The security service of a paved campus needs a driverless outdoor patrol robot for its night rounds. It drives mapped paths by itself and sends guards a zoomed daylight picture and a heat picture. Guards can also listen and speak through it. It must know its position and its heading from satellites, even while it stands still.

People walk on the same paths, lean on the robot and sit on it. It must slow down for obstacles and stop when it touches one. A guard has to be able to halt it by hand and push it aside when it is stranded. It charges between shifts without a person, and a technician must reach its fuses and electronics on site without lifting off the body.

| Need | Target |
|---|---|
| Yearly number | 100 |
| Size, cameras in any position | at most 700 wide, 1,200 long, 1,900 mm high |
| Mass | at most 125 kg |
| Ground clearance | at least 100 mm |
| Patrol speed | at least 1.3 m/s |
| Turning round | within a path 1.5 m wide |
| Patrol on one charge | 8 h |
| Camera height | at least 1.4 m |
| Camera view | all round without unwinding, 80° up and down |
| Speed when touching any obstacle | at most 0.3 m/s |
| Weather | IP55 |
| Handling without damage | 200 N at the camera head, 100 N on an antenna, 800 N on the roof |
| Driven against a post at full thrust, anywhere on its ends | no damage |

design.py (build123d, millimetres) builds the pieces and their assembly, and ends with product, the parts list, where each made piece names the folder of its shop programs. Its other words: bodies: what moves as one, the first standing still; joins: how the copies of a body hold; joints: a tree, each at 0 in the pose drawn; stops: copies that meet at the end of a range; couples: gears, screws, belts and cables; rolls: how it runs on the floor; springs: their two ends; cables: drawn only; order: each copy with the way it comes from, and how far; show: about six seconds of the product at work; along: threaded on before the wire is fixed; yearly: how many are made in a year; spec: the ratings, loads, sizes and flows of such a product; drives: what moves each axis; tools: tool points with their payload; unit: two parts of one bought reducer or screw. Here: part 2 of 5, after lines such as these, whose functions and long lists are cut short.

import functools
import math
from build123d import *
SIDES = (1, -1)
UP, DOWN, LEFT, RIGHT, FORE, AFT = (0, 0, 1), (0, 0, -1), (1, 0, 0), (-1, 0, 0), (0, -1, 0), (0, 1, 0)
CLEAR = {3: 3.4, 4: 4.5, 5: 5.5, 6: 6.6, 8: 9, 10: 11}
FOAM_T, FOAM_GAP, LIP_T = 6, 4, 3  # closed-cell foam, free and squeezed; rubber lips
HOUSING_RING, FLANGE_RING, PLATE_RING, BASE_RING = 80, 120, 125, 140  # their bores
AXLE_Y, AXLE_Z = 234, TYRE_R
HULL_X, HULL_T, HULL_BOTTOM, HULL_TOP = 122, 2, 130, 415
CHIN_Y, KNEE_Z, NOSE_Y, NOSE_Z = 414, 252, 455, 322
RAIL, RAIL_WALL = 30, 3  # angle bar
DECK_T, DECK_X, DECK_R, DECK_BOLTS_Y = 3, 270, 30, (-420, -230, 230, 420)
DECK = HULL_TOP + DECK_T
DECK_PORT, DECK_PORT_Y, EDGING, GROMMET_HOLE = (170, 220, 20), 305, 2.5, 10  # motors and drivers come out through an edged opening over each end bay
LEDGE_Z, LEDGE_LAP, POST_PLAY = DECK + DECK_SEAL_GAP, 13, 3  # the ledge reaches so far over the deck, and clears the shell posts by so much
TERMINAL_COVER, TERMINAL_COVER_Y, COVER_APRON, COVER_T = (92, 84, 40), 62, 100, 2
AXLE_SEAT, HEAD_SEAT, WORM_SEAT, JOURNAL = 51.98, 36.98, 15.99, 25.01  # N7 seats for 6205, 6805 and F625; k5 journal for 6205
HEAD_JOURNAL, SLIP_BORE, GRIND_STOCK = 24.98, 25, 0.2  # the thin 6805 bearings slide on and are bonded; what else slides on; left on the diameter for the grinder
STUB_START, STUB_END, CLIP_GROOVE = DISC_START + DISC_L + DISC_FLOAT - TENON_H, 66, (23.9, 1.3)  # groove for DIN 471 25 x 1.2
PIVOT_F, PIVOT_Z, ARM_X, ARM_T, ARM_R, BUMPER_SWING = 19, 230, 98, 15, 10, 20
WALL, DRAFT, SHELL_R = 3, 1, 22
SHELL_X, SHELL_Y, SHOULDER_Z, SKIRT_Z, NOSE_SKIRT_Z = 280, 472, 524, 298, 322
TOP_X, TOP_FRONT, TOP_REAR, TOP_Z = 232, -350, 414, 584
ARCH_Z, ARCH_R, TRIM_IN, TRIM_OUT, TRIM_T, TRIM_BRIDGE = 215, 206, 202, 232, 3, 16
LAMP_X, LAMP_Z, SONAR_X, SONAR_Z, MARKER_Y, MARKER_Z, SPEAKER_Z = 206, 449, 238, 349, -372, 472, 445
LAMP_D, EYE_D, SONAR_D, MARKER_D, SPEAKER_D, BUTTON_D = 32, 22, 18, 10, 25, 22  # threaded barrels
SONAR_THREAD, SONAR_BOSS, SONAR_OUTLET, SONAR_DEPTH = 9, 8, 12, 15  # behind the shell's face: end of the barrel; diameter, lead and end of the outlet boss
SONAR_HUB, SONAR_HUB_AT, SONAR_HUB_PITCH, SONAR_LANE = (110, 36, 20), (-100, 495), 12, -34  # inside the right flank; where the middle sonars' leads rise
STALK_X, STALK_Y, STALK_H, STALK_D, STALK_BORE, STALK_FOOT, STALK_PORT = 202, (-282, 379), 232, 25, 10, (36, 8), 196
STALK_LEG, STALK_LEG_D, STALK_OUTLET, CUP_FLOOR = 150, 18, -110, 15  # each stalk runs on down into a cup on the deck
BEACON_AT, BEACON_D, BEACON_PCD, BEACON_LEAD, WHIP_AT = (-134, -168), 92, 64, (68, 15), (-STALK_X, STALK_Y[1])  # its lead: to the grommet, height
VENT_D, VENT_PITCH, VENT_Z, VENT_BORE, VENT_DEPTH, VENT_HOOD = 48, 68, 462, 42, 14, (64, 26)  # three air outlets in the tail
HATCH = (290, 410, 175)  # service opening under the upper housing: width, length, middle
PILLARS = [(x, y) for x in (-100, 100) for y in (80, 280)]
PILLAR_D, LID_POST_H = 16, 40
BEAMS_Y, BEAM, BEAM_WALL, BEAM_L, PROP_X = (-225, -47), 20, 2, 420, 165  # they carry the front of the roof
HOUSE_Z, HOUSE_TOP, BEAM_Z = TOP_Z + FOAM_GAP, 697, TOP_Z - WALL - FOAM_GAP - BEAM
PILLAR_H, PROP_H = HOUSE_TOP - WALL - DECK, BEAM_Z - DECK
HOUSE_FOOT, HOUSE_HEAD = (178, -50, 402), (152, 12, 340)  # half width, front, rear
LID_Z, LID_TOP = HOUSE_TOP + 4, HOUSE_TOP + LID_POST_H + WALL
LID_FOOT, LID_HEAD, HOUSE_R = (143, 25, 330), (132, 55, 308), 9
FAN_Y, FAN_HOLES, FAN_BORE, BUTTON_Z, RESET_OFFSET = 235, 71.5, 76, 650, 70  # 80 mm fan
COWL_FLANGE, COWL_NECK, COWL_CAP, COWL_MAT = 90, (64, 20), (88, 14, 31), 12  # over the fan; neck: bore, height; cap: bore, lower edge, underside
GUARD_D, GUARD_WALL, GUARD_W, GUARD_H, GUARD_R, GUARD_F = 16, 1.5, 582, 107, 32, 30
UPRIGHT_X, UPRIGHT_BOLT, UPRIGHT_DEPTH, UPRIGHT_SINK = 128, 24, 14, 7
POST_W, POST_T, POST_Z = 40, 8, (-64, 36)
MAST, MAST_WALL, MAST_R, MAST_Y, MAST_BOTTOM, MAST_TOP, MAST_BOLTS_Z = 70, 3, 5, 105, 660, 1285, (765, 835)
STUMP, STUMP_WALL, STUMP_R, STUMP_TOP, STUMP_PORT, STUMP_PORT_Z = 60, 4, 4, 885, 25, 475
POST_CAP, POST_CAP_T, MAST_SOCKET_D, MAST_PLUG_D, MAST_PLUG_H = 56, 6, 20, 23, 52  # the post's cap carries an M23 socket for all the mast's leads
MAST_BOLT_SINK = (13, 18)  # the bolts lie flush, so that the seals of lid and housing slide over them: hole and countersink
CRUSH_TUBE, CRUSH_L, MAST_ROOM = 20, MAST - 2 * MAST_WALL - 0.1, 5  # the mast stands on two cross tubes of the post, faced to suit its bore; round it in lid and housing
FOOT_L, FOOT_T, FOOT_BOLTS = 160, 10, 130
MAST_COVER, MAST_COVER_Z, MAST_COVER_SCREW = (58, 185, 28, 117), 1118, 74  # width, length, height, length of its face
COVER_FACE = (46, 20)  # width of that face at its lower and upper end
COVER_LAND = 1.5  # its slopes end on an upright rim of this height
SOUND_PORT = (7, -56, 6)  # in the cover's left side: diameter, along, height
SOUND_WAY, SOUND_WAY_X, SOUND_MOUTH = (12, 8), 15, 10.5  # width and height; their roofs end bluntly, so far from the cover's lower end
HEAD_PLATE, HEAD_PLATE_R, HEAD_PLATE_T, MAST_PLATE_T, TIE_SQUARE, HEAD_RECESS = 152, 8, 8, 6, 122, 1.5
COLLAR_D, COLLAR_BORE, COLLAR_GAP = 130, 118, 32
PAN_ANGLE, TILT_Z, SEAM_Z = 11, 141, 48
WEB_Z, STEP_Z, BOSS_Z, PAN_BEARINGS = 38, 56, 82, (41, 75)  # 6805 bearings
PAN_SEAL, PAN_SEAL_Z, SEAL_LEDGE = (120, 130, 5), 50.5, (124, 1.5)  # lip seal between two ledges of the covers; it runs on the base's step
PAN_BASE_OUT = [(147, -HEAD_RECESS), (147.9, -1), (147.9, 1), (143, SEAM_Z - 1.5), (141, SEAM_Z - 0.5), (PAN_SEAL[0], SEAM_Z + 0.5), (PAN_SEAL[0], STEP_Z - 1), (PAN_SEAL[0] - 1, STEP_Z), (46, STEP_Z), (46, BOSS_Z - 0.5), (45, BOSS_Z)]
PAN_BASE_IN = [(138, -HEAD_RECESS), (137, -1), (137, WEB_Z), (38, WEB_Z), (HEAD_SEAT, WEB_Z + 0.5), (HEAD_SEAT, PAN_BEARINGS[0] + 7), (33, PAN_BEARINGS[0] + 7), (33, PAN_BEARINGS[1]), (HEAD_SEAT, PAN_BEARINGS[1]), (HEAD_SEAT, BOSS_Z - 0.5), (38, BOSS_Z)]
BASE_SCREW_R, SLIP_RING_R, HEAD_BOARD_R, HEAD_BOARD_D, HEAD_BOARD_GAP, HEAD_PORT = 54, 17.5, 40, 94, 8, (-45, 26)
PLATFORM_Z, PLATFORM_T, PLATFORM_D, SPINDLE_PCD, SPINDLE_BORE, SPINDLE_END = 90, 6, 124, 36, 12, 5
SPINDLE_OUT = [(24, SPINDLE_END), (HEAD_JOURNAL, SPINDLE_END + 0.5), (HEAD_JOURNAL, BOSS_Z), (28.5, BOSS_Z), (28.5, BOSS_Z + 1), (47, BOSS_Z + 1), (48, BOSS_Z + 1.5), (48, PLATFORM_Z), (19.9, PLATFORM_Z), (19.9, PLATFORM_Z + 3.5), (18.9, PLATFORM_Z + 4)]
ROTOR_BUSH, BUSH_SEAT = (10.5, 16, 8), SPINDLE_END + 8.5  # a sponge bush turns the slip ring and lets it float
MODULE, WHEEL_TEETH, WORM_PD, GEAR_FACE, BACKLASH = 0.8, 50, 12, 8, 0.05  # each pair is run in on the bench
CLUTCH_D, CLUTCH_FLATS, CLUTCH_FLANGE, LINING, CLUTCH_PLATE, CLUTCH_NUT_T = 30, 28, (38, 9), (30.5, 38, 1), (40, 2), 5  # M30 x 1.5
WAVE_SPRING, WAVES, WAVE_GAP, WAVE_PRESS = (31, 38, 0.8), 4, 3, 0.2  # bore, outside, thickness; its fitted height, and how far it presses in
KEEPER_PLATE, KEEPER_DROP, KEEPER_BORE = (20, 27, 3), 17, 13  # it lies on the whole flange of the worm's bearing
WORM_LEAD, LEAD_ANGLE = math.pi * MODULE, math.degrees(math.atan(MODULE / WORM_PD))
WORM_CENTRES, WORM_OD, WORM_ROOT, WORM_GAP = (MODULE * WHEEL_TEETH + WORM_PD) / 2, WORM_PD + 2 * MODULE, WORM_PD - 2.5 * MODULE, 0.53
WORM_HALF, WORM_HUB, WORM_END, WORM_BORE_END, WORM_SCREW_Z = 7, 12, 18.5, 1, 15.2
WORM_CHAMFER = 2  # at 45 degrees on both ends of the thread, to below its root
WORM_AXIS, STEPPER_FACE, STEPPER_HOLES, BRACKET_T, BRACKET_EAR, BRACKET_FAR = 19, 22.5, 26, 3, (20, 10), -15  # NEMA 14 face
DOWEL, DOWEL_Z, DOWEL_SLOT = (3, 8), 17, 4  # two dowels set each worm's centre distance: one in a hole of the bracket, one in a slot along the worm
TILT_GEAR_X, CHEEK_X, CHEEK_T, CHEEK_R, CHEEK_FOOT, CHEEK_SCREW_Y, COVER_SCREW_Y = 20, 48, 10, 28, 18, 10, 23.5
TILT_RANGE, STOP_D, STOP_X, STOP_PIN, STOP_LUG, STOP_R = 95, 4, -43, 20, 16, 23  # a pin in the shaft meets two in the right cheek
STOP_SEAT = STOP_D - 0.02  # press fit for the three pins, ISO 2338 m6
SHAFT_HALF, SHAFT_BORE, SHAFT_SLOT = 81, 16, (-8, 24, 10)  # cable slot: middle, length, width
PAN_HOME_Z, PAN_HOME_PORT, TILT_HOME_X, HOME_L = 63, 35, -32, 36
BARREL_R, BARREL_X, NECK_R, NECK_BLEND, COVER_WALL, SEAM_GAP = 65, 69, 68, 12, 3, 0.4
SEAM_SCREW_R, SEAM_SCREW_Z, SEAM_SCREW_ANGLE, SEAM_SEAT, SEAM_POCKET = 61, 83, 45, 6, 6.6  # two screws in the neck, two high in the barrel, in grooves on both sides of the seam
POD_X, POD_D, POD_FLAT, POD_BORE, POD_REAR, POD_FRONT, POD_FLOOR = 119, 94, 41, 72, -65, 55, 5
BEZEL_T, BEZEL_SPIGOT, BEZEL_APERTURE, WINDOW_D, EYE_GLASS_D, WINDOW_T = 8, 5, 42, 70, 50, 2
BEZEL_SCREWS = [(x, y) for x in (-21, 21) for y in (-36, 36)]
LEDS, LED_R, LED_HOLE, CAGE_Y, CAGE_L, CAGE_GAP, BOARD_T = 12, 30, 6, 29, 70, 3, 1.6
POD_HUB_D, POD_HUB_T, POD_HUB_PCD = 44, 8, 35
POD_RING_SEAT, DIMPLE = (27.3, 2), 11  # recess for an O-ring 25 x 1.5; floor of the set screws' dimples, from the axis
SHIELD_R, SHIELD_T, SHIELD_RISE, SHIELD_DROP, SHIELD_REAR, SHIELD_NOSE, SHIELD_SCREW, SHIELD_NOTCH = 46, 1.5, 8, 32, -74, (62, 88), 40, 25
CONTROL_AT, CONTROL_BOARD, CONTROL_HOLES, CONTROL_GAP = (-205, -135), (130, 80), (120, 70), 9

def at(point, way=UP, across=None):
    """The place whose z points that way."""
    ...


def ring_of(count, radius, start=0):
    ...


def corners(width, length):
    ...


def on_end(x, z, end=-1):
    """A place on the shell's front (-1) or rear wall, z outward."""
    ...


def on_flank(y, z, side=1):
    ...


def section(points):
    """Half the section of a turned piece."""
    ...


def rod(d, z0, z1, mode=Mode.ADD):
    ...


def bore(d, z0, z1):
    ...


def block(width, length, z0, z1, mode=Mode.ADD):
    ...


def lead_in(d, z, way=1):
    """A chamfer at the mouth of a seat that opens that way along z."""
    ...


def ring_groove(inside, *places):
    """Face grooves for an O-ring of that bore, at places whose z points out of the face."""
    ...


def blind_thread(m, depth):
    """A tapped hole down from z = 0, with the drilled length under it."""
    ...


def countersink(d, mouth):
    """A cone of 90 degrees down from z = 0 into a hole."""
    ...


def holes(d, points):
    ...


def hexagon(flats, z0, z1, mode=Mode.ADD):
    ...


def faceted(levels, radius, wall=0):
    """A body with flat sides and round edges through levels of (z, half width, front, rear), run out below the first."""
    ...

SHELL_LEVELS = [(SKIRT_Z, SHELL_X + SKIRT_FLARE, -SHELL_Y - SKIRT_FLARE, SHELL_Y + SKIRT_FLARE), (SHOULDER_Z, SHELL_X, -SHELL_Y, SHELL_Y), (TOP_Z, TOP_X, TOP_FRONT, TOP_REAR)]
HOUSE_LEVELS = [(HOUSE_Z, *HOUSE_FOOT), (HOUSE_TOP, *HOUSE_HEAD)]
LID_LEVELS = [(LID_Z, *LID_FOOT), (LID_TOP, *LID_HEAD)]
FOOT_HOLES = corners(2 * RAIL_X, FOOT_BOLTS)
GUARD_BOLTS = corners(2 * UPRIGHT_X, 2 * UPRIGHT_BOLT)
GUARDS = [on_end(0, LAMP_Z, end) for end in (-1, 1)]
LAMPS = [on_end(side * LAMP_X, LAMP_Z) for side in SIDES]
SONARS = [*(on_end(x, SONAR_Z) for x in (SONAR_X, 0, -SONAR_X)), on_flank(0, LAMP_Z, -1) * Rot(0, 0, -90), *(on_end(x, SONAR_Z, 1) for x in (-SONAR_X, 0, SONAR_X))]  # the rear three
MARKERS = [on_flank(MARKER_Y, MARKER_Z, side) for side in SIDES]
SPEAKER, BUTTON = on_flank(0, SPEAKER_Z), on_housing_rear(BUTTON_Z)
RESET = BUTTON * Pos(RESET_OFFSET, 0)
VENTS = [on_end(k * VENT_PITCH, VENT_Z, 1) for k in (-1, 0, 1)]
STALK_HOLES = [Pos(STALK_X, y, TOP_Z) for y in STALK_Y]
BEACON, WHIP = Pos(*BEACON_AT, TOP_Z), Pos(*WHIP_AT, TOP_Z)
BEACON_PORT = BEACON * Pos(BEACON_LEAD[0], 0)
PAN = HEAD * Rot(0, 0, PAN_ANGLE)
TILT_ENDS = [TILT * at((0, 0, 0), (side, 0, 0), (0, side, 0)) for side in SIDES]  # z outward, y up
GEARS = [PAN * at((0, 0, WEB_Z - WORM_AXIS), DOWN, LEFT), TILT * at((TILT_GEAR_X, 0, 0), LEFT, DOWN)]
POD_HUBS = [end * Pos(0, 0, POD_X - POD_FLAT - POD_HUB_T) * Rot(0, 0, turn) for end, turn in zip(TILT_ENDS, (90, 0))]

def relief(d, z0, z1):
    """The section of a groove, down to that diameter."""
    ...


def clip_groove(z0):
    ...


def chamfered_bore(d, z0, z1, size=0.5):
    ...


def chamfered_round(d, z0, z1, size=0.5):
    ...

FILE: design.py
def make_guard_bow():
    with BuildPart() as part:
        with BuildLine():
            FilletPolyline((0, GUARD_H / 2), (GUARD_W / 2, GUARD_H / 2), (GUARD_W / 2, -GUARD_H / 2), (0, -GUARD_H / 2), radius=GUARD_R)
        with BuildSketch(Plane(at((0, GUARD_H / 2, 0), LEFT))):
            Circle(GUARD_D / 2)
            Circle(GUARD_D / 2 - GUARD_WALL, mode=Mode.SUBTRACT)
        sweep()
    return part.part


def guard_upright_flat():
    with BuildSketch() as flat:
        with Locations((GUARD_F, 0)):
            Rectangle(UPRIGHT_DEPTH, GUARD_H - GUARD_D * 0.6)
        with Locations((GUARD_F / 2, UPRIGHT_BOLT), (GUARD_F / 2, -UPRIGHT_BOLT)):
            Rectangle(GUARD_F, ARM_T)
        holes(GUARD_D, [(GUARD_F, end * GUARD_H / 2) for end in SIDES])
    return flat.sketch


UPRIGHT_FACE = GUARD_F + UPRIGHT_DEPTH / 2


def make_guard_upright():
    with BuildPart() as part:
        extrude(guard_upright_flat(), amount=ARM_T / 2, both=True)
        with Locations(*[at((0, end * UPRIGHT_BOLT, 0), LEFT) for end in SIDES]):
            bore(CLEAR[6], 0, UPRIGHT_FACE)
            bore(11, UPRIGHT_FACE - UPRIGHT_SINK, UPRIGHT_FACE)
    return part.part


# Body

SHELL_HOLES = [  # place, diameter
    *((lamp, LAMP_D + 0.5) for lamp in LAMPS),
    (GUARDS[0], EYE_D + 0.5),
    (SPEAKER, SPEAKER_D + 0.5),
    *((sonar, SONAR_D + 0.5) for sonar in SONARS),
    *((marker, MARKER_D + 0.5) for marker in MARKERS),
    *((guard * Pos(x, y), 11) for guard in GUARDS for x, y in GUARD_BOLTS),
    *((stalk, 20.5) for stalk in STALK_HOLES),
    *((vent, VENT_D + 0.5) for vent in VENTS),
    (WHIP, 16.5),
    (BEACON_PORT, GROMMET_HOLE),
    *((BEACON * Pos(x, y), CLEAR[4]) for x, y in ring_of(3, BEACON_PCD / 2)),
]


def make_body_shell():
    with BuildPart() as part:
        add(faceted(SHELL_LEVELS, SHELL_R))
        add(faceted(SHELL_LEVELS, SHELL_R, WALL), mode=Mode.SUBTRACT)
        split(bisect_by=Plane.XY.offset(SKIRT_Z))
        with BuildSketch(Plane.YZ):
            with Locations(*[(end * AXLE_Y, ARCH_Z) for end in SIDES]):
                Circle(ARCH_R)
            with Locations((-AXLE_Y, NOSE_SKIRT_Z)):
                Rectangle(300, 50, align=(Align.MAX, Align.MAX))
        extrude(amount=2 * SHELL_X, both=True, mode=Mode.SUBTRACT)
        with BuildSketch(Plane.XY.offset(TOP_Z)):
            with Locations((0, HATCH[2])):
                RectangleRounded(*HATCH[:2], 20)
        extrude(amount=-2 * WALL, mode=Mode.SUBTRACT)
        for place, d in SHELL_HOLES:
            with Locations(place):
                bore(d, 1, -2 * WALL)
    return part.part


LEDGE_X, LEDGE_Y = (round(half - WALL, 1) for half in (on_flank(0, LEDGE_Z + WALL).position.X, on_end(0, LEDGE_Z + WALL, 1).position.Y))
LEDGE_PORTS = [(x, end * (LEDGE_Y + WALL - SONAR_OUTLET)) for end in (-1, 1) for x in (SONAR_X, SONAR_LANE, -SONAR_X)[::-end]]  # for the leads of the lower sonars
HOOD_W, HOOD_DEPTH, HOOD_H = POST_W + 2 * POST_PLAY, POST_T + POST_PLAY, LAMP_Z + POST_Z[1] + POST_PLAY - LEDGE_Z - WALL  # inside


def shell_ledge_flat():
    """Bonded into the shell just above the arches, in a jig that sets it from the guards' holes. It lands on the deck seal wherever the wall stands."""
    with BuildSketch() as flat:
        RectangleRounded(2 * LEDGE_X, 2 * LEDGE_Y, SHELL_R - WALL)
        RectangleRounded(2 * (DECK_X - LEDGE_LAP), 2 * (NOSE_Y - LEDGE_LAP), DECK_R - LEDGE_LAP, mode=Mode.SUBTRACT)
        with Locations(*corners(2 * UPRIGHT_X, 2 * LEDGE_Y)):
            Rectangle(HOOD_W, 2 * HOOD_DEPTH, mode=Mode.SUBTRACT)
        holes(GROMMET_HOLE, LEDGE_PORTS)
    return flat.sketch


def make_shell_ledge():
    with BuildPart() as part:
        extrude(shell_ledge_flat(), amount=WALL)
    return part.part


def make_post_hood():  # it stands on the ledge over a shell post and closes the notch against the wall
    lean = math.tan(math.radians(DRAFT))
    with BuildPart() as part:
        for grow, mode in ((WALL, Mode.ADD), (0, Mode.SUBTRACT)):
            depth, height = HOOD_DEPTH + grow, HOOD_H + grow
            with BuildSketch(Plane.YZ):
                Polygon((0, 0), (-height * lean, height), (-depth - height * lean, height), (-depth, 0), align=None)
            extrude(amount=HOOD_W / 2 + grow, both=True, mode=mode)
    return part.part


def arch_trim_flat():
    with BuildSketch() as flat:
        arches = [(end * AXLE_Y, 0) for end in SIDES]
        with Locations(*arches):
            Circle(TRIM_OUT)
        with Locations((0, SKIRT_Z - ARCH_Z)):
            Rectangle(AXLE_Y, TRIM_BRIDGE, align=(Align.CENTER, Align.MAX))
        holes(2 * TRIM_IN, arches)
        for x, z in ((-2 * AXLE_Y, NOSE_SKIRT_Z), (0, SKIRT_Z - TRIM_BRIDGE), (2 * AXLE_Y, SKIRT_Z)):
            with Locations((x, z - ARCH_Z)):
                Rectangle(2 * AXLE_Y, 2 * TRIM_OUT, align=(Align.CENTER, Align.MAX), mode=Mode.SUBTRACT)
    return flat.sketch


def make_arch_trim():
    with BuildPart() as part:
        extrude(arch_trim_flat(), amount=TRIM_T)
    return part.part


def mast_opening():
    with BuildSketch() as flat:
        with Locations((0, MAST_Y)):
            RectangleRounded(MAST + 2 * MAST_ROOM, MAST + 2 * MAST_ROOM, MAST_R + 2)
    return flat.sketch


FAN_SCREWS = [(x, FAN_Y + y) for x, y in corners(FAN_HOLES, FAN_HOLES)]


def make_upper_housing():
    with BuildPart() as part:
        add(faceted(HOUSE_LEVELS, HOUSE_R))
        add(faceted(HOUSE_LEVELS, HOUSE_R, WALL), mode=Mode.SUBTRACT)
        split(bisect_by=Plane.XY.offset(HOUSE_Z))
        extrude(mast_opening(), amount=HOUSE_TOP + 1, mode=Mode.SUBTRACT)
        for d, points in ((CLEAR[6], PILLARS), (CLEAR[4], FAN_SCREWS), (FAN_BORE, [(0, FAN_Y)])):
            with Locations(*points):
                bore(d, HOUSE_TOP - 2 * WALL, HOUSE_TOP + 1)
        with Locations(BUTTON, RESET):
            bore(BUTTON_D + 0.5, 1, -2 * WALL)
    return part.part


def make_lid():
    """For service, lid and upper housing slide up the mast as far as its cover, once the rear satellite antenna is unscrewed."""
    with BuildPart() as part:
        add(faceted(LID_LEVELS, HOUSE_R))
        add(faceted(LID_LEVELS, HOUSE_R, WALL), mode=Mode.SUBTRACT)
        split(bisect_by=Plane.XY.offset(LID_Z))
        extrude(mast_opening(), amount=LID_TOP + 1, mode=Mode.SUBTRACT)
        with Locations(*PILLARS):
            bore(CLEAR[6], LID_TOP - 2 * WALL, LID_TOP + 1)
    return part.part


def make_fan_cowl():  # the fan draws its air under a cap, over a neck and through a mat, so that water on the roof stays out
    (neck, lip), (cap, edge, under) = COWL_NECK, COWL_CAP
    with BuildPart() as part:
        with BuildSketch():
            RectangleRounded(COWL_FLANGE, COWL_FLANGE, 8)
            holes(CLEAR[4], corners(FAN_HOLES, FAN_HOLES))
        extrude(amount=WALL)
        rod(neck + 2 * COVER_T, 0, lip)
        bore(neck, 0, lip)
        revolve(section([(0, under), (cap, under), (cap, edge), (cap + 2 * COVER_T, edge), (cap + 2 * COVER_T, under), (cap, under + COVER_T), (0, under + COVER_T)]), axis=Axis.Z)
        with PolarLocations(0, 2, angular_range=180):
            block(neck + 2 * COVER_T, COVER_T, COWL_MAT, under)
    return part.part


def housing_gasket_flat():
    half, front, rear = HOUSE_FOOT
    with BuildSketch() as flat:
        with Locations((0, (front + rear) / 2)):
            RectangleRounded(2 * half + 2, rear - front + 2, HOUSE_R)
            RectangleRounded(2 * half - 22, rear - front - 22, HOUSE_R, mode=Mode.SUBTRACT)
    return flat.sketch


def make_housing_gasket():
    with BuildPart() as part:
        extrude(housing_gasket_flat(), amount=FOAM_T)
    return part.part


def mast_seal_flat():
    with BuildSketch() as flat:
        RectangleRounded(MAST + 30, MAST + 30, 10)
        RectangleRounded(MAST - 2, MAST - 2, MAST_R - 1, mode=Mode.SUBTRACT)
    return flat.sketch


def make_mast_seal():
    with BuildPart() as part:
        extrude(mast_seal_flat(), amount=LIP_T)
    return part.part


PILLAR_THREAD = 15


def tapped_bar(height):
    with BuildPart() as part:
        rod(PILLAR_D, 0, height)
        with Locations(Pos(0, 0, height), at((0, 0, 0), DOWN)):
            blind_thread(6, PILLAR_THREAD)
    return part.part


def make_pillar():
    return tapped_bar(PILLAR_H)


def make_roof_prop():
    return tapped_bar(PROP_H)


BEAM_ACCESS = 12


def make_roof_beam():
    with BuildPart() as part:
        with BuildSketch(Plane.YZ):
            RectangleRounded(BEAM, BEAM, BEAM_WALL)
            Rectangle(BEAM - 2 * BEAM_WALL, BEAM - 2 * BEAM_WALL, mode=Mode.SUBTRACT)
        extrude(amount=BEAM_L / 2, both=True)
        with Locations(*[(side * PROP_X, 0) for side in SIDES]):
            bore(CLEAR[6], -BEAM, 0)
            bore(BEAM_ACCESS, 0, BEAM)
    return part.part


def make_beam_pad():
    with BuildPart() as part:
        block(BEAM_L, BEAM, 0, FOAM_T)
    return part.part


STALK_TOP = [(STALK_D, STALK_H - 0.5), (STALK_D - 1, STALK_H), (15.875, STALK_H), (15.875, STALK_H + 14.5), (13, STALK_H + 16)]  # 5/8-11 antenna thread
STALK_BOTTOM = [(STALK_LEG_D - 2.1, -STALK_LEG), (STALK_LEG_D - 0.1, 1 - STALK_LEG), (STALK_LEG_D - 0.1, -17), (20, -16), (20, STALK_FOOT[1]), (STALK_D - 1, STALK_FOOT[1]), (STALK_D, STALK_FOOT[1] + 0.5)]  # M20 x 1.5
STALK_RELIEF = (13, STALK_H, STALK_H + 4.15)


def make_antenna_stalk():
    with BuildPart() as part:
        revolve(section([(STALK_BORE, STALK_BOTTOM[0][1]), *STALK_BOTTOM, *STALK_TOP, (STALK_BORE, STALK_TOP[-1][1])]), axis=Axis.Z)
        revolve(relief(*STALK_RELIEF), axis=Axis.Z, mode=Mode.SUBTRACT)
        with Locations(at((0, 0, STALK_PORT), FORE)):
            bore(8, 0, STALK_D)
        with Locations(at((0, 0, STALK_OUTLET), FORE)):
            bore(8, -STALK_D, STALK_D)
    return part.part


CUP_D, CUP_H, CUP_BORE = 32, 33, STALK_LEG_D + 0.5
CUP_IN = [(CUP_D - 3.5, CUP_H), (CUP_BORE, CUP_H - 5), (CUP_BORE, CUP_FLOOR)]


def make_stalk_cup():
    with BuildPart() as part:
        revolve(section([(6, 0), (CUP_D, 0), (CUP_D, CUP_H), *CUP_IN, (6, CUP_FLOOR)]), axis=Axis.Z)
    return part.part


STALK_FOOT_OUT = [(STALK_FOOT[0], 0), (STALK_FOOT[0], 4), (STALK_D + 2, STALK_FOOT[1])]


def make_stalk_foot():
    with BuildPart() as part:
        revolve(section([(20.5, 0), *STALK_FOOT_OUT, (20.5, STALK_FOOT[1])]), axis=Axis.Z)
    return part.part


# Mast


def mast_foot_flat():
    with BuildSketch() as flat:
        RectangleRounded(2 * (HULL_X + RAIL), FOOT_L, 10)
        holes(CLEAR[8], FOOT_HOLES)
        holes(40, [(0, 0)])
        holes(PILLAR_D + 2, [(x, y - MAST_Y) for x, y in PILLARS if abs(y - MAST_Y) < FOOT_L / 2])
    return flat.sketch


def make_mast_foot():
    with BuildPart() as part:
        extrude(mast_foot_flat(), amount=FOOT_T)
    return part.part


STUMP_Z, CRUSH_THREAD, CRUSH_SEAT = DECK + FOOT_T, 20, (CRUSH_TUBE + 0.25, 26)  # hole and weld chamfer; the seams are dressed flush


def make_mast_post():
    with BuildPart() as part:
        with BuildSketch():
            RectangleRounded(STUMP, STUMP, STUMP_R)
            Rectangle(STUMP - 2 * STUMP_WALL, STUMP - 2 * STUMP_WALL, mode=Mode.SUBTRACT)
        extrude(amount=STUMP_TOP - STUMP_Z)
        with Locations(*[at((0, end * STUMP / 2, z - STUMP_Z), (0, end, 0)) for end in SIDES for z in MAST_BOLTS_Z]):
            bore(CRUSH_SEAT[0], 0, -STUMP_WALL)
            countersink(*CRUSH_SEAT)
        with Locations(at((0, 0, STUMP_PORT_Z - STUMP_Z), FORE)):
            bore(STUMP_PORT, 0, STUMP)
    return part.part


def post_cap_flat():
    with BuildSketch() as flat:
        RectangleRounded(POST_CAP, POST_CAP, STUMP_R)
    return flat.sketch


def make_post_cap():
    with BuildPart() as part:
        extrude(post_cap_flat(), amount=POST_CAP_T)
        bore(MAST_SOCKET_D, 0, POST_CAP_T)  # M20 x 1.5
    return part.part


def make_crush_tube():
    with BuildPart() as part:
        revolve(section([(0, -CRUSH_L / 2), *chamfered_round(CRUSH_TUBE, -CRUSH_L / 2, CRUSH_L / 2, 1), (0, CRUSH_L / 2)]), axis=Axis.Z)
        with Locations(Pos(0, 0, CRUSH_L / 2), at((0, 0, -CRUSH_L / 2), DOWN)):
            blind_thread(8, CRUSH_THREAD)
            countersink(8, MAST_BOLT_SINK[0])
    return part.part


def make_mast():
    with BuildPart() as part:
        with BuildSketch():
            RectangleRounded(MAST, MAST, MAST_R)
            RectangleRounded(MAST - 2 * MAST_WALL, MAST - 2 * MAST_WALL, MAST_R - MAST_WALL, mode=Mode.SUBTRACT)
        extrude(amount=MAST_TOP - MAST_BOTTOM)
        with Locations(*[at((0, end * MAST / 2, z - MAST_BOTTOM), (0, end, 0)) for end in SIDES for z in MAST_BOLTS_Z]):
            bore(MAST_BOLT_SINK[0], 0, -MAST_WALL)
            countersink(*MAST_BOLT_SINK)
        with Locations(at((0, 0, MAST_COVER_Z - MAST_BOTTOM), FORE, LEFT)):
            bore(GROMMET_HOLE, 0, MAST)
            with Locations((0, MAST_COVER_SCREW), (0, -MAST_COVER_SCREW)):
                bore(2.8, 0, MAST)
    return part.part


def mast_plate_flat():
    with BuildSketch() as flat:
        RectangleRounded(HEAD_PLATE, HEAD_PLATE, HEAD_PLATE_R)
        holes(CLEAR[6], corners(TIE_SQUARE, TIE_SQUARE))
        holes(MAST - 12, [(0, 0)])
    return flat.sketch


def make_mast_plate():
    with BuildPart() as part:
        extrude(mast_plate_flat(), amount=MAST_PLATE_T)
        ring_groove(FLANGE_RING, Pos(0, 0, MAST_PLATE_T))
    return part.part


def cover_face(inset):
    """The mast cover's face narrows upward."""
    low, high, half = *(width / 2 - inset for width in COVER_FACE), MAST_COVER[3] / 2 - inset
    with BuildSketch() as flat:
        Polygon((-low, -half), (low, -half), (high, half), (-high, half), align=None)
        fillet(flat.vertices(), 6 - inset)
    return flat.sketch


def make_mast_cover():
    width, length, height, face = MAST_COVER
    with BuildPart() as part:
        with BuildSketch(Plane.XY.offset(COVER_LAND)) as rim:
            RectangleRounded(width, length, 5)
        with BuildSketch(Plane.XY.offset(height)):
            add(cover_face(0))
        loft()
        extrude(rim.sketch, amount=-COVER_LAND)
        fillet(part.edges().group_by(Axis.Z)[-1], 3)
        with BuildSketch():
            RectangleRounded(width - 4 * WALL, face - 2 * WALL, 3)
        with BuildSketch(Plane.XY.offset(height - WALL)):
            add(cover_face(WALL))
        loft(mode=Mode.SUBTRACT)
        with Locations((0, MAST_COVER_SCREW), (0, -MAST_COVER_SCREW)):
            bore(3.8, 0, height)
            bore(8, 4, height)
        with Locations(*[(side * SOUND_WAY_X, -length / 2) for side in SIDES]):  # sound ways, open downward
            block(SOUND_WAY[0], length - face + 20, 0, SOUND_WAY[1], Mode.SUBTRACT)
            block(SOUND_WAY[0], 2 * SOUND_MOUTH, 0, height, Mode.SUBTRACT)
        with Locations(at((0, *SOUND_PORT[1:]), LEFT)):
            bore(SOUND_PORT[0], 15, width)
    return part.part


# Pan-tilt head


def make_collar():
    with BuildPart() as part:
        rod(COLLAR_D - 0.1, 0, COLLAR_GAP + HEAD_RECESS)
        bore(COLLAR_BORE, 0, COLLAR_GAP + HEAD_RECESS)
    return part.part


BASE_SCREWS, SLIP_RING_SCREWS, HEAD_BOARD_SCREWS = ring_of(3, BASE_SCREW_R, 90), ring_of(3, SLIP_RING_R, 90), ring_of(3, HEAD_BOARD_R, 30)
BRACKET_SCREWS, BRACKET_DOWELS = ([(BRACKET_EAR[0], end * z) for end in SIDES] for z in (BRACKET_EAR[1], DOWEL_Z))
BASE_SEAT_D = 148


def head_plate_flat():
    with BuildSketch() as flat:
        RectangleRounded(HEAD_PLATE, HEAD_PLATE, HEAD_PLATE_R)
        holes(16, [(0, 0)])
        holes(GROMMET_HOLE, [HEAD_PORT])
    return flat.sketch


def make_head_plate():
    with BuildPart() as part:
        extrude(head_plate_flat(), amount=-HEAD_PLATE_T)
        bore(BASE_SEAT_D, 0, -HEAD_RECESS)
        bore(COLLAR_D, HEAD_RECESS - HEAD_PLATE_T, -HEAD_PLATE_T)
        lead_in(COLLAR_D, -HEAD_PLATE_T, -1)
        ring_groove(BASE_RING, Pos(0, 0, -HEAD_RECESS))
        ring_groove(FLANGE_RING, at((0, 0, HEAD_RECESS - HEAD_PLATE_T), DOWN))
        for d, points in ((CLEAR[6], corners(TIE_SQUARE, TIE_SQUARE)), (CLEAR[4], BASE_SCREWS), (3, SLIP_RING_SCREWS + HEAD_BOARD_SCREWS)):
            with Locations(*points):
                bore(d, 0, -HEAD_PLATE_T)
    return part.part


PAN_WEB_THREADS, PAN_DOWELS = BASE_SCREWS + [(WORM_CENTRES + x, y) for x, y in BRACKET_SCREWS], [(WORM_CENTRES + x, y) for x, y in BRACKET_DOWELS]

def make_pan_base():
    with BuildPart() as part:
        revolve(section(PAN_BASE_OUT + PAN_BASE_IN[::-1]), axis=Axis.Z)
        with Locations(*PAN_WEB_THREADS):
            bore(4, WEB_Z, STEP_Z)
        with Locations(*PAN_DOWELS):
            bore(DOWEL[0], WEB_Z, STEP_Z)
        with Locations((-PAN_HOME_PORT, 0)):
            bore(6, WEB_Z, STEP_Z)
        with Locations(at((0, 0, PAN_HOME_Z), RIGHT)):
            bore(6, 0, 30)
    return part.part


SPINDLE_SCREWS = ring_of(4, SPINDLE_PCD / 2, 45)
MAGNET_SEAT = 10.3  # from the axis
CLUTCH_FACE = GEAR_FACE / 2 + LINING[2]
GEAR_END, GEAR_SCREW_Z = CLUTCH_FACE + CLUTCH_FLANGE[1], CLUTCH_FACE + CLUTCH_FLANGE[1] / 2
GEAR_SCREWS = [at((0, 0, GEAR_SCREW_Z), way) for way in (RIGHT, AFT)]
SPINDLE_DIMPLES = [PAN.inverse() * GEARS[0] * place for place in GEAR_SCREWS]


def make_pan_spindle():
    with BuildPart() as part:
        revolve(section(SPINDLE_OUT + chamfered_bore(SPINDLE_BORE, SPINDLE_END, SPINDLE_OUT[-1][1])[::-1]), axis=Axis.Z)
        revolve(clip_groove(PAN_BEARINGS[0] - CLIP_GROOVE[1]), axis=Axis.Z, mode=Mode.SUBTRACT)
        with Locations(*SPINDLE_SCREWS):
            bore(4, BOSS_Z + 1, PLATFORM_Z)
        with Locations(at((0, 0, PAN_HOME_Z), RIGHT)):
            bore(4.1, MAGNET_SEAT, 13)
        with Locations(*SPINDLE_DIMPLES):
            bore(4.1, DIMPLE, 13)
        bore(ROTOR_BUSH[1], SPINDLE_END, BUSH_SEAT)
        lead_in(ROTOR_BUSH[1], SPINDLE_END, -1)
    return part.part


CHEEK_SCREWS = corners(2 * CHEEK_X + CHEEK_T, 2 * CHEEK_SCREW_Y)
TILT_BRACKET_SCREWS, TILT_DOWELS = ([(TILT_GEAR_X + x, y) for x, y in points] for points in (BRACKET_SCREWS, BRACKET_DOWELS))


def platform_flat():
    with BuildSketch() as flat:
        Circle(PLATFORM_D / 2)
    return flat.sketch


def make_platform():
    with BuildPart() as part:
        extrude(platform_flat(), amount=PLATFORM_T)
        for d, points in ((20, [(0, 0)]), (CLEAR[4], CHEEK_SCREWS), (4, TILT_BRACKET_SCREWS), (DOWEL[0], TILT_DOWELS), (6, [(TILT_HOME_X, 0)])):
            with Locations(*points):
                bore(d, 0, PLATFORM_T)
        with Locations(*[(x, y, PLATFORM_T) for x, y in SPINDLE_SCREWS]):
            CounterSinkHole(CLEAR[4] / 2, 4.5, counter_sink_angle=90)
    return part.part


CHEEK_DROP, CHEEK_THREAD = TILT_Z - PLATFORM_Z - PLATFORM_T, 8
STOP_ANGLE = math.radians(TILT_RANGE) + math.asin(STOP_D / STOP_R)
STOP_LUGS = [(side * STOP_R * math.sin(STOP_ANGLE), STOP_R * math.cos(STOP_ANGLE)) for side in SIDES]


def cheek_flat():
    with BuildSketch() as flat:
        Circle(CHEEK_R)
        Polygon((-CHEEK_FOOT, -CHEEK_DROP), (CHEEK_FOOT, -CHEEK_DROP), (CHEEK_FOOT, 0), (-CHEEK_FOOT, 0), align=None)
        fillet([v for v in flat.vertices() if -CHEEK_R < v.Y < -1], 12)
    return flat.sketch


def make_cheek():
    with BuildPart() as part:
        extrude(cheek_flat(), amount=CHEEK_T)
        bore(33, 0, CHEEK_T)
        bore(HEAD_SEAT, CHEEK_T - 7, CHEEK_T)
        lead_in(HEAD_SEAT, CHEEK_T)
        with Locations((COVER_SCREW_Y, 0), (-COVER_SCREW_Y, 0)):
            bore(3, 0, CHEEK_T)
        with Locations(*STOP_LUGS):
            bore(STOP_SEAT, 0, CHEEK_T)
        with Locations(*[at((end * CHEEK_SCREW_Y, -CHEEK_DROP, CHEEK_T / 2), FORE) for end in SIDES]):
            blind_thread(4, CHEEK_THREAD)
    return part.part


POD_HUB_GRUBS = [at((0, 0, POD_HUB_T / 2), way) for way in (LEFT, AFT)]
DIMPLES = [TILT_ENDS[0].inverse() * hub * grub for hub, grubs in ((POD_HUBS[0], POD_HUB_GRUBS), (POD_HUBS[1], POD_HUB_GRUBS), (GEARS[1], GEAR_SCREWS)) for grub in grubs]  # they clock both pods and the clutch hub


def make_tilt_shaft():
    with BuildPart() as part:
        revolve(section(chamfered_round(HEAD_JOURNAL, -SHAFT_HALF, SHAFT_HALF) + [(SHAFT_BORE, SHAFT_HALF), (SHAFT_BORE, -SHAFT_HALF)]), axis=Axis.Z)
        for z in (CHEEK_X + CHEEK_T, -CHEEK_X - CHEEK_T - CLIP_GROOVE[1]):
            revolve(clip_groove(z), axis=Axis.Z, mode=Mode.SUBTRACT)
        with BuildSketch(Plane(at((0, 0, SHAFT_SLOT[0]), AFT, UP))):
            SlotOverall(*SHAFT_SLOT[1:])
        extrude(amount=13, mode=Mode.SUBTRACT)
        with Locations(at((0, 0, TILT_HOME_X), FORE)):
            bore(4.1, MAGNET_SEAT, 13)
        with Locations(*DIMPLES):
            bore(4.1, DIMPLE, 13)
        with Locations(at((0, 0, STOP_X), AFT)):
            bore(STOP_SEAT, 0, 13)
    return part.part


BRACKET_HALF, BRACKET_NEAR, BRACKET_WIDE, FAR_LEG = 17.5, STEPPER_FACE - BRACKET_T, 25, (10, 7)  # far leg: half width, thickness
WORM_BEARING, FLANGE_SEAT, KEEPERS = BRACKET_FAR - FAR_LEG[1], (18.2, 1), [(side * 5.5, -10) for side in SIDES]  # outer face of the F625; recess for its flange; the screws that hold it


def bracket_foot():
    far, wide = BRACKET_FAR - FAR_LEG[1], FAR_LEG[0]
    with BuildSketch(Plane.ZX.offset(-WORM_AXIS)) as foot:
        Polygon((far, -wide), (BRACKET_NEAR, -wide), (BRACKET_NEAR, -BRACKET_HALF), (STEPPER_FACE, -BRACKET_HALF), (STEPPER_FACE, BRACKET_WIDE), (far, BRACKET_WIDE), align=None)
        fillet([v for v in foot.vertices() if (v.X, v.Y) == (BRACKET_NEAR, -wide)], 5.5)
    return foot.sketch


def dowel_slot():
    with BuildSketch(Plane.ZX.offset(-WORM_AXIS)) as slot:
        with Locations(BRACKET_DOWELS[1][::-1]):
            SlotOverall(DOWEL_SLOT, DOWEL[0])
    return slot.sketch


def make_worm_bracket():
    """The worm lies along z, the foot is at -y."""
    with BuildPart() as part:
        with BuildSketch(Plane.XY.offset(BRACKET_NEAR)):
            Polygon((-BRACKET_HALF, -WORM_AXIS), (BRACKET_HALF, -WORM_AXIS), (BRACKET_HALF, BRACKET_HALF), (-BRACKET_HALF, BRACKET_HALF), align=None)
        extrude(amount=BRACKET_T)
        with Locations((0, (FAR_LEG[0] - WORM_AXIS) / 2)):
            block(2 * FAR_LEG[0], FAR_LEG[0] + WORM_AXIS, BRACKET_FAR - FAR_LEG[1], BRACKET_FAR)
        extrude(bracket_foot(), amount=BRACKET_T, dir=AFT)
        bore(22, BRACKET_NEAR, STEPPER_FACE)
        lead_in(22, STEPPER_FACE)
        bore(WORM_SEAT, BRACKET_FAR - FAR_LEG[1], BRACKET_FAR)
        bore(FLANGE_SEAT[0], WORM_BEARING, WORM_BEARING + FLANGE_SEAT[1])
        with Locations(*KEEPERS):
            bore(3, BRACKET_FAR - FAR_LEG[1], BRACKET_FAR)
        with Locations(*corners(STEPPER_HOLES, STEPPER_HOLES)):
            bore(CLEAR[3], BRACKET_NEAR, STEPPER_FACE)
        with Locations(*[at((x, -WORM_AXIS, z), AFT) for x, z in BRACKET_SCREWS]):
            bore(CLEAR[4], 0, BRACKET_T)
        with Locations(at((BRACKET_EAR[0], -WORM_AXIS, DOWEL_Z), AFT)):
            bore(DOWEL[0], 0, BRACKET_T)
        extrude(dowel_slot(), amount=BRACKET_T, dir=AFT, mode=Mode.SUBTRACT)
    return part.part


def keeper_plate_flat():
    width, height, _ = KEEPER_PLATE
    with BuildSketch() as flat:
        with Locations((0, height / 2 - KEEPER_DROP)):
            RectangleRounded(width, height, 3)
        holes(KEEPER_BORE, [(0, 0)])
        holes(CLEAR[3], KEEPERS)
    return flat.sketch


def make_keeper_plate():
    with BuildPart() as part:
        extrude(keeper_plate_flat(), amount=KEEPER_PLATE[2])
    return part.part


WORM_TIP, WORM_THREAD, WORM_NECK, WORM_CREST = WORM_BEARING + 0.2, 6, WORM_OD - 2 * WORM_CHAMFER, WORM_HALF - WORM_CHAMFER
WORM_OUT = [(4.4, WORM_TIP), (5, WORM_TIP + 0.3), (5, WORM_BEARING + 5), (8, WORM_BEARING + 5), (8, -WORM_HALF), (WORM_NECK, -WORM_HALF), (WORM_OD, -WORM_CREST), (WORM_OD, WORM_CREST), (WORM_NECK, WORM_HALF), (WORM_NECK, WORM_HUB), (12, WORM_HUB), (12, WORM_END)]


def make_worm():
    flare = math.tan(math.radians(20))
    root, tip = WORM_ROOT / 2, WORM_OD / 2 + 0.1
    with BuildPart() as groove:
        with BuildLine():
            Helix(WORM_LEAD, WORM_LEAD, WORM_PD / 2)
        with BuildSketch(Plane.XZ):
            Polygon(*[(r, way * (WORM_GAP / 2 + (r - root) * flare)) for r, way in ((root, -1), (tip, -1), (tip, 1), (root, 1))], align=None)
        sweep(is_frenet=True)
    with BuildPart() as part:
        with Locations(Rot(0, 0, 45)):
            rod(WORM_OD, -WORM_HALF, WORM_HALF)
        chamfer(part.edges().filter_by(GeomType.CIRCLE), WORM_CHAMFER)
        for turn in range(-4, 4):
            add(groove.part.moved(Pos(0, 0, turn * WORM_LEAD)), mode=Mode.SUBTRACT)
        revolve(section([(0, WORM_OUT[0][1]), *WORM_OUT[:5], (0, -WORM_HALF)]), axis=Axis.Z)
        revolve(section([(0, WORM_HALF), *WORM_OUT[8:], (0, WORM_END)]), axis=Axis.Z)
        bore(5, WORM_BORE_END, WORM_END)
        with Locations(at((0, 0, WORM_TIP), DOWN)):
            blind_thread(3, WORM_THREAD)
        with Locations(at((0, 0, WORM_SCREW_Z), RIGHT)):
            bore(3, 0, 7)
    return part.part


def gear_outline(turn):
    """Involute teeth at 20 degrees, the first on +x."""
    pitch = MODULE * WHEEL_TEETH / 2
    involute = lambda r: math.tan(a := math.acos(pitch * math.cos(math.radians(20)) / r)) - a
    half = lambda r: (math.pi * MODULE / 2 - BACKLASH) / (2 * pitch) + involute(pitch) - involute(r)
    radii = (pitch - 1.25 * MODULE, pitch, pitch + MODULE)
    flanks = [[(r * math.cos(a := turn + 2 * math.pi * k / WHEEL_TEETH + way * half(r)), r * math.sin(a)) for r in radii[::-way]] for k in range(WHEEL_TEETH) for way in (-1, 1)]
    return Face(Wire([edge for flank, following in zip(flanks, flanks[1:] + flanks[:1]) for edge in (Edge.make_three_point_arc(*flank), Edge.make_line(flank[-1], following[0]))]))


def make_worm_wheel():  # helical teeth; its two faces drive the clutch
    twist = GEAR_FACE * math.tan(math.radians(LEAD_ANGLE)) / (MODULE * WHEEL_TEETH)
    with BuildPart() as part:
        loft([Pos(0, 0, end * GEAR_FACE / 2) * gear_outline(end * twist) for end in (-1, 1)], ruled=True)
        revolve(section([(0, -GEAR_FACE / 2), *chamfered_bore(CLUTCH_D, -GEAR_FACE / 2, GEAR_FACE / 2), (0, GEAR_FACE / 2)]), axis=Axis.Z, mode=Mode.SUBTRACT)
    return part.part


CLUTCH_PLATE_Z = -CLUTCH_FACE - CLUTCH_PLATE[1]
CLUTCH_END, FLATS_END = CLUTCH_PLATE_Z - WAVE_GAP - CLUTCH_NUT_T, LINING[2] / 2 - CLUTCH_FACE
CLUTCH_OUT = [(CLUTCH_D - 1.64, CLUTCH_END), (CLUTCH_D - 0.04, CLUTCH_END + 0.8), (CLUTCH_D - 0.04, CLUTCH_FACE), (CLUTCH_FLANGE[0], CLUTCH_FACE), (CLUTCH_FLANGE[0], GEAR_END - 0.5), (CLUTCH_FLANGE[0] - 1, GEAR_END)]


def make_clutch_hub():  # its set screws sit in dimples of the shaft, and two flats drive the clutch plate
    with BuildPart() as part:
        revolve(section(CLUTCH_OUT + chamfered_bore(SLIP_BORE, CLUTCH_END, GEAR_END)[::-1]), axis=Axis.Z)
        with Locations(*[(0, side * (CLUTCH_FLATS / 2 + 2)) for side in SIDES]):
            block(CLUTCH_D, 4, CLUTCH_END, FLATS_END, Mode.SUBTRACT)
        with Locations(*GEAR_SCREWS):
            bore(4, 0, CLUTCH_FLANGE[0])
    return part.part


def clutch_plate_flat():
    with BuildSketch() as flat:
        Circle(CLUTCH_PLATE[0] / 2)
        with BuildSketch(mode=Mode.SUBTRACT):
            Circle(CLUTCH_D / 2 + 0.1)
            Rectangle(CLUTCH_PLATE[0], CLUTCH_FLATS + 0.2, mode=Mode.INTERSECT)
    return flat.sketch


def make_clutch_plate():
    with BuildPart() as part:
        extrude(clutch_plate_flat(), amount=CLUTCH_PLATE[1])
    return part.part


def head_body(wall):
    """The T of neck and cross barrel, blended outside."""
    with BuildPart() as part:
        neck = [(NECK_R - wall, SEAM_Z + 1 - wall), (NECK_R - 1 - wall, PLATFORM_Z), (BARREL_R - 3 - wall, TILT_Z)]
        with BuildSketch(Plane.XZ):
            with BuildLine():
                ThreePointArc(*neck)
                Polyline(neck[-1], (0, TILT_Z), (0, neck[0][1]), neck[0])
            make_face()
        revolve(axis=Axis.Z)
        with BuildSketch(Plane.XY.offset(TILT_Z)) as barrel:
            Polygon((-5, 0), (BARREL_X - wall, 0), (BARREL_X - wall, BARREL_R - 2 - wall), (-5, BARREL_R - wall), align=None)
            fillet(barrel.vertices().group_by(Axis.X)[-1].sort_by(Axis.Y)[-1], 12 - wall)
        revolve(axis=Axis((0, 0, TILT_Z), LEFT))
        if not wall:
            fillet([edge for edge in part.edges().filter_by(GeomType.BSPLINE) if edge.center().X > 0], NECK_BLEND)
    return part.part


COVER_SEAT = BARREL_X - 3.5
SEAM_SCREWS = [at((0, end * SEAM_SCREW_R * math.cos(a), z + SEAM_SCREW_R * math.sin(a)), LEFT, (0, end * math.cos(a), math.sin(a)))
               for end in (-1, 1) for z, a in ((SEAM_SCREW_Z, 0), (TILT_Z, math.radians(SEAM_SCREW_ANGLE)))]  # x outward; two for screws, then two for inserts


def seam_groove(wall):
    with BuildSketch() as flat:
        with Locations((SEAM_POCKET, 0)):
            SlotCenterToCenter(2 * SEAM_POCKET, SEAM_POCKET + 2 * wall)
    return flat.sketch


def make_head_cover():
    with BuildPart() as part:
        add(head_body(0))
        with BuildPart(mode=Mode.SUBTRACT):
            add(head_body(COVER_WALL))
            with Locations(at((0, 0, TILT_Z), LEFT, AFT)):
                bore(39, BARREL_X - 6, BARREL_X)
                with Locations((COVER_SCREW_Y, 0), (-COVER_SCREW_Y, 0)):
                    bore(10, CHEEK_X + CHEEK_T, BARREL_X)
            with BuildSketch(*[Plane(place) for place in SEAM_SCREWS]):  # ribs behind the grooves
                add(seam_groove(COVER_WALL - 0.5))
            extrude(amount=BARREL_X, both=True, mode=Mode.SUBTRACT)
            rod(2 * NECK_R, SEAM_Z + 1, PAN_SEAL_Z + PAN_SEAL[2] + SEAL_LEDGE[1], Mode.SUBTRACT)
            rod(SEAL_LEDGE[0], SEAM_Z, PAN_SEAL_Z + PAN_SEAL[2] + SEAL_LEDGE[1])
            rod(PAN_SEAL[1], PAN_SEAL_Z, PAN_SEAL_Z + PAN_SEAL[2])
        split(bisect_by=Plane.YZ)
        with BuildPart(mode=Mode.SUBTRACT):  # the seam's shadow groove
            block(2 * SEAM_GAP, 3 * NECK_R, SEAM_Z, TILT_Z + NECK_R)
            add(head_body(1), mode=Mode.SUBTRACT)
        with Locations(at((0, 0, TILT_Z), LEFT, AFT)):
            bore(27, 0, BARREL_X)
            bore(32, BARREL_X - 4, BARREL_X)
            with Locations((COVER_SCREW_Y, 0), (-COVER_SCREW_Y, 0)):
                bore(CLEAR[3], CHEEK_X, BARREL_X)
                bore(6.2, COVER_SEAT, BARREL_X)
        with BuildSketch(*[Plane(place).offset(SEAM_SEAT) for place in SEAM_SCREWS]):
            add(seam_groove(0))
        extrude(amount=BARREL_X, mode=Mode.SUBTRACT)
        for d, places in ((CLEAR[3], SEAM_SCREWS[:2]), (4, SEAM_SCREWS[2:])):
            with Locations(*places):
                bore(d, 0, SEAM_SEAT)
    return part.part


POD_HUB_SCREWS = ring_of(4, POD_HUB_PCD / 2, 45)


def make_pod_hub():
    with BuildPart() as part:
        revolve(section(chamfered_round(POD_HUB_D, 0, POD_HUB_T, 0.3) + chamfered_bore(SLIP_BORE, 0, POD_HUB_T, 0.3)[::-1]), axis=Axis.Z)
        with Locations(*POD_HUB_SCREWS):
            bore(CLEAR[3], 0, POD_HUB_T)
            bore(6, 0, 3.5)
        with Locations(*POD_HUB_GRUBS):
            bore(4, 0, POD_HUB_D)
    return part.part


def pod_flats(z0, z1):
    with Locations((POD_FLAT + 5, 0), (-POD_FLAT - 5, 0)):
        block(10, POD_D, z0, z1, Mode.SUBTRACT)


POD_OUT = [(POD_D - 6, POD_REAR), (POD_D, POD_REAR + 3), (POD_D, POD_FRONT)]
POD_IN = [(POD_BORE, POD_REAR + POD_FLOOR), (POD_BORE, POD_FRONT - 1), (POD_BORE + 1, POD_FRONT)]
BEZEL_THREAD = 8


def make_pod():
    with BuildPart() as part:
        revolve(section([(0, POD_REAR), *POD_OUT, *POD_IN[::-1], (0, POD_IN[0][1])]), axis=Axis.Z)
        pod_flats(POD_REAR, POD_FRONT)
        with Locations(at((0, 0, 0), RIGHT, UP)):
            bore(25.1, 0, POD_FLAT)
            bore(POD_RING_SEAT[0], POD_FLAT - POD_RING_SEAT[1], POD_FLAT)
            with Locations(*POD_HUB_SCREWS):
                bore(3, 0, POD_FLAT)
        with Locations(*[at((0, 0, end * SHIELD_SCREW), LEFT) for end in SIDES]):
            bore(3, 0, POD_FLAT)
        with Locations(*[(x, y, POD_FRONT) for x, y in BEZEL_SCREWS]):
            blind_thread(3, BEZEL_THREAD)
    return part.part


BEZEL_OUT = [(POD_BORE - 1.1, -BEZEL_SPIGOT), (POD_BORE - 0.1, -BEZEL_SPIGOT + 0.5), (POD_BORE - 0.1, 0), (POD_D, 0), (POD_D, BEZEL_T - 1), (POD_D - 2, BEZEL_T)]
BEZEL_IN = [(BEZEL_APERTURE, -BEZEL_SPIGOT), (BEZEL_APERTURE, BEZEL_T - WINDOW_T), (WINDOW_D, BEZEL_T - WINDOW_T), (WINDOW_D, BEZEL_T)]
BEZEL_GROOVE = (69.6, -3.5, -1.5)  # for an O-ring 69 x 1.5
LED_PLACES, CAGE_POSTS, CAGE_THREAD = ring_of(LEDS, LED_R, 180 / LEDS), [(0, CAGE_Y), (0, -CAGE_Y)], 6


def make_bezel():
    with BuildPart() as part:
        revolve(section(BEZEL_OUT + BEZEL_IN[::-1]), axis=Axis.Z)
        revolve(relief(*BEZEL_GROOVE), axis=Axis.Z, mode=Mode.SUBTRACT)
        pod_flats(0, BEZEL_T)
        with Locations(*LED_PLACES):
            bore(LED_HOLE, -BEZEL_SPIGOT, BEZEL_T)
        with Locations(*BEZEL_SCREWS):
            bore(CLEAR[3], 0, BEZEL_T)
            bore(6, BEZEL_T - 3.5, BEZEL_T)
        with Locations(*[at((x, y, -BEZEL_SPIGOT), DOWN) for x, y in CAGE_POSTS]):
            blind_thread(3, CAGE_THREAD)
    return part.part


def ring_window_flat():
    with BuildSketch() as flat:
        Circle(WINDOW_D / 2 - 0.2)
        Circle(EYE_GLASS_D / 2 + 0.2, mode=Mode.SUBTRACT)
    return flat.sketch


def make_ring_window():
    with BuildPart() as part:
        extrude(ring_window_flat(), amount=WINDOW_T)
    return part.part


CAMERA_SCREWS = [(0, 14), (0, -14)]


def camera_plate_flat():
    with BuildSketch() as flat:
        SlotOverall(2 * CAGE_Y + 11, 24, rotation=90)
        holes(CLEAR[3], CAGE_POSTS + CAMERA_SCREWS)
    return flat.sketch


def make_camera_plate():
    with BuildPart() as part:
        extrude(camera_plate_flat(), amount=-DECK_T)
    return part.part


def sun_shield(side):
    """A hood round the pod, notched for the hub on the side toward the head."""
    top = SHIELD_RISE + SHIELD_R + SHIELD_T
    with BuildPart() as part:
        with BuildSketch(Plane.XY.offset(SHIELD_REAR)):
            for radius, mode in ((SHIELD_R + SHIELD_T, Mode.ADD), (SHIELD_R, Mode.SUBTRACT)):
                with Locations((0, SHIELD_RISE - 50)):
                    SlotCenterToCenter(100, 2 * radius, rotation=90, mode=mode)
        extrude(amount=SHIELD_NOSE[1] - SHIELD_REAR)
        with BuildSketch(Plane(at((0, 0, 0), RIGHT, UP))):
            Polygon((SHIELD_REAR, -SHIELD_DROP), (SHIELD_NOSE[0], -SHIELD_DROP), (SHIELD_NOSE[1], top + 1), (SHIELD_REAR, top + 1), align=None)
        extrude(amount=POD_D, both=True, mode=Mode.INTERSECT)
        with BuildSketch(Plane(at((-side * 30, 0, 0), RIGHT, UP))):
            with Locations((0, SHIELD_NOTCH - 40)):
                RectangleRounded(2 * SHIELD_NOTCH, 80, 8)
        extrude(amount=side * 30, mode=Mode.SUBTRACT)
        with Locations(*[at((0, 0, end * SHIELD_SCREW), (side, 0, 0)) for end in SIDES]):
            bore(CLEAR[3], 0, POD_D)
    return part.part


def make_left_shield():
    return sun_shield(1)


def make_right_shield():
    with BuildPart() as part:
        add(mirror(sun_shield(1), about=Plane.YZ, mode=Mode.PRIVATE))
    return part.part


# Boards, bare


def make_control_board():
    with BuildPart() as part:
        with BuildSketch():
            Rectangle(*CONTROL_BOARD)
            holes(3.2, corners(*CONTROL_HOLES))
        extrude(amount=BOARD_T)
    return part.part


HEAD_BOARD_HOLES, HEAD_BOARD_BORE = [(x, -y) for x, y in HEAD_BOARD_SCREWS], 26


def make_head_board():
    with BuildPart() as part:
        with BuildSketch():
            Circle(HEAD_BOARD_D / 2)
            holes(HEAD_BOARD_BORE, [(0, 0)])
            holes(3.2, HEAD_BOARD_HOLES)
        extrude(amount=BOARD_T)
    return part.part


RING_BOARD = (POD_BORE - 1, BEZEL_APERTURE - 2)


def make_infrared_board():
    with BuildPart() as part:
        with BuildSketch():
            Circle(RING_BOARD[0] / 2)
            holes(RING_BOARD[1], [(0, 0)])
            holes(3.2, CAGE_POSTS)
        extrude(amount=BOARD_T)
    return part.part


# Standard parts

NUT_SIZES = {4: (7, 3.2, 5), 6: (10, 5.2, 7), 8: (13, 6.8, 9.2), 16: (24, 14.8, 19.6)}  # across flats, hexagon, overall
PANEL_NUTS = {6: (10, 3, 1), 8: (13, 4, 1), 10: (14, 3, 1), 12: (17, 4, 1), 16: (22, 4, 1.5), 18: (24, 4, 1), 20: (27, 5, 1.5), 22: (27, 4, 1), 25: (30, 5, 1.5), 30: (36, CLUTCH_NUT_T, 1.5), 32: (38, 6, 1.5), 48: (56, 6, 1.5)}  # across flats, height, pitch
WASHER_T = 1.6
BEARINGS = {6205: (25, 33.6, 52, 15), 6805: (25, 28.8, 37, 7), 625: (5, 8.5, 16, 5)}
SCREWS = {
    "Plate screw": "ISO4762 M6x16", "Reducer screw": "ISO4762 M5x16", "Motor screw": "ISO4762 M4x16", "Housing screw": "ISO4762 M6x20", "Wheel bolt": "ISO4017 M10x20",
    "Driver screw": "ISO7380 M4x8", "Clevis screw": "ISO7380 M6x10", "Spring peg": "ISO4762 M4x8", "Dock screw": "ISO7380 M4x12", "Door screw": "ISO7380 M6x12",
    "Terminal bolt": "ISO4017 M8x16", "Cup screw": "ISO7380 M6x12", "Equipment screw": "ISO7380 M4x10", "Control screw": "ISO7380 M3x6", "Deck bolt": "ISO7380 M6x16",
    "Foot bolt": "ISO4762 M8x30", "Beacon screw": "ISO7380 M4x12", "Pillar screw": "ISO7380 M6x16", "Guard bolt": "ISO4762 M6x40", "Fan screw": "ISO7380 M4x16", "Prop screw": "ISO7380 M6x12", "Plug screw": "ISO4762 M4x35", "Clamp screw": "ISO4762 M5x16",
    "Lid screw": "ISO7380 M6x12", "Mast bolt": "ISO10642 M8x20", "Cover screw": "TAPPING 3.5x9.5", "Tie bolt": "ISO4762 M6x55", "Base screw": "ISO4762 M4x55",
    "Slip ring screw": "ISO7380 M3x8", "Head board screw": "ISO7380 M3x6", "Spindle screw": "ISO10642 M4x12", "Cheek screw": "ISO4762 M4x12", "Bracket screw": "ISO4762 M4x8",
    "Stepper screw": "ISO7380 M3x6", "Keeper screw": "ISO7380 M3x8", "Worm end screw": "ISO7380 M3x6", "Worm set screw": "ISO4026 M3x4", "Gear set screw": "ISO4026 M4x6", "Head cover screw": "ISO4762 M3x16", "Seam screw": "ISO4762 M3x10",
    "Pod hub screw": "ISO4762 M3x10", "Pod set screw": "ISO4026 M4x10", "Bezel screw": "ISO4762 M3x10", "Cage screw": "ISO7380 M3x8", "Camera screw": "ISO7380 M3x8", "Shield screw": "ISO7380 M3x12",
}


@functools.cache
def screw(name):
    kind, size = SCREWS[name].split()
    d, length = map(float, size.lstrip("M").split("x"))
    with BuildPart() as part:
        rod(d, -length, 0)
        if kind == "ISO4762":
            revolve(section([(0, 0), (head := {3: 5.5, 4: 7, 5: 8.5, 6: 10, 8: 13}[d], 0), (head, 0.9 * d), (head - 0.2 * d, d), (0, d)]), axis=Axis.Z)
            hexagon({3: 2.5, 4: 3, 5: 4, 6: 5, 8: 6}[d], 0.45 * d, d, Mode.SUBTRACT)
        elif kind == "ISO7380":
            revolve(section([(0, 0), (head := {3: 5.7, 4: 7.6, 6: 10.5}[d], 0), (head, 0.08 * d), (0.8 * head, 0.35 * d), (0.45 * head, 0.55 * d), (0, 0.55 * d)]), axis=Axis.Z)
            hexagon({3: 2, 4: 2.5, 6: 4}[d], 0.2 * d, d, Mode.SUBTRACT)
        elif kind == "ISO4017":
            hexagon({8: 13, 10: 16}[d], 0, {8: 5.3, 10: 6.4}[d])
        elif kind == "ISO10642":
            revolve(section([(0, 0), (2.24 * d, 0), (d, -0.62 * d), (0, -0.62 * d)]), axis=Axis.Z)
            hexagon({4: 2.5, 8: 5}[d], -0.45 * d, 0, Mode.SUBTRACT)
        elif kind == "ISO4026":
            hexagon(d / 2, -0.4 * d, 0, Mode.SUBTRACT)
        else:
            revolve(section([(0, 0), (6.6, 0), (6.6, 1.7), (4.5, 2.9), (0, 2.9)]), axis=Axis.Z)
    return part.part


@functools.cache
def lock_nut(m):
    flats, height, overall = NUT_SIZES[m]
    with BuildPart() as part:
        hexagon(flats, 0, height)
        rod(0.9 * flats, height, overall)
        bore(m, 0, overall)
    return part.part


@functools.cache
def panel_nut(m):
    with BuildPart() as part:
        hexagon(PANEL_NUTS[m][0], 0, PANEL_NUTS[m][1])
        bore(m, 0, PANEL_NUTS[m][1])
    return part.part


@functools.cache
def sleeve(inside, outside, length):
    with BuildPart() as part:
        rod(outside, 0, length)
        bore(inside, 0, length)
    return part.part
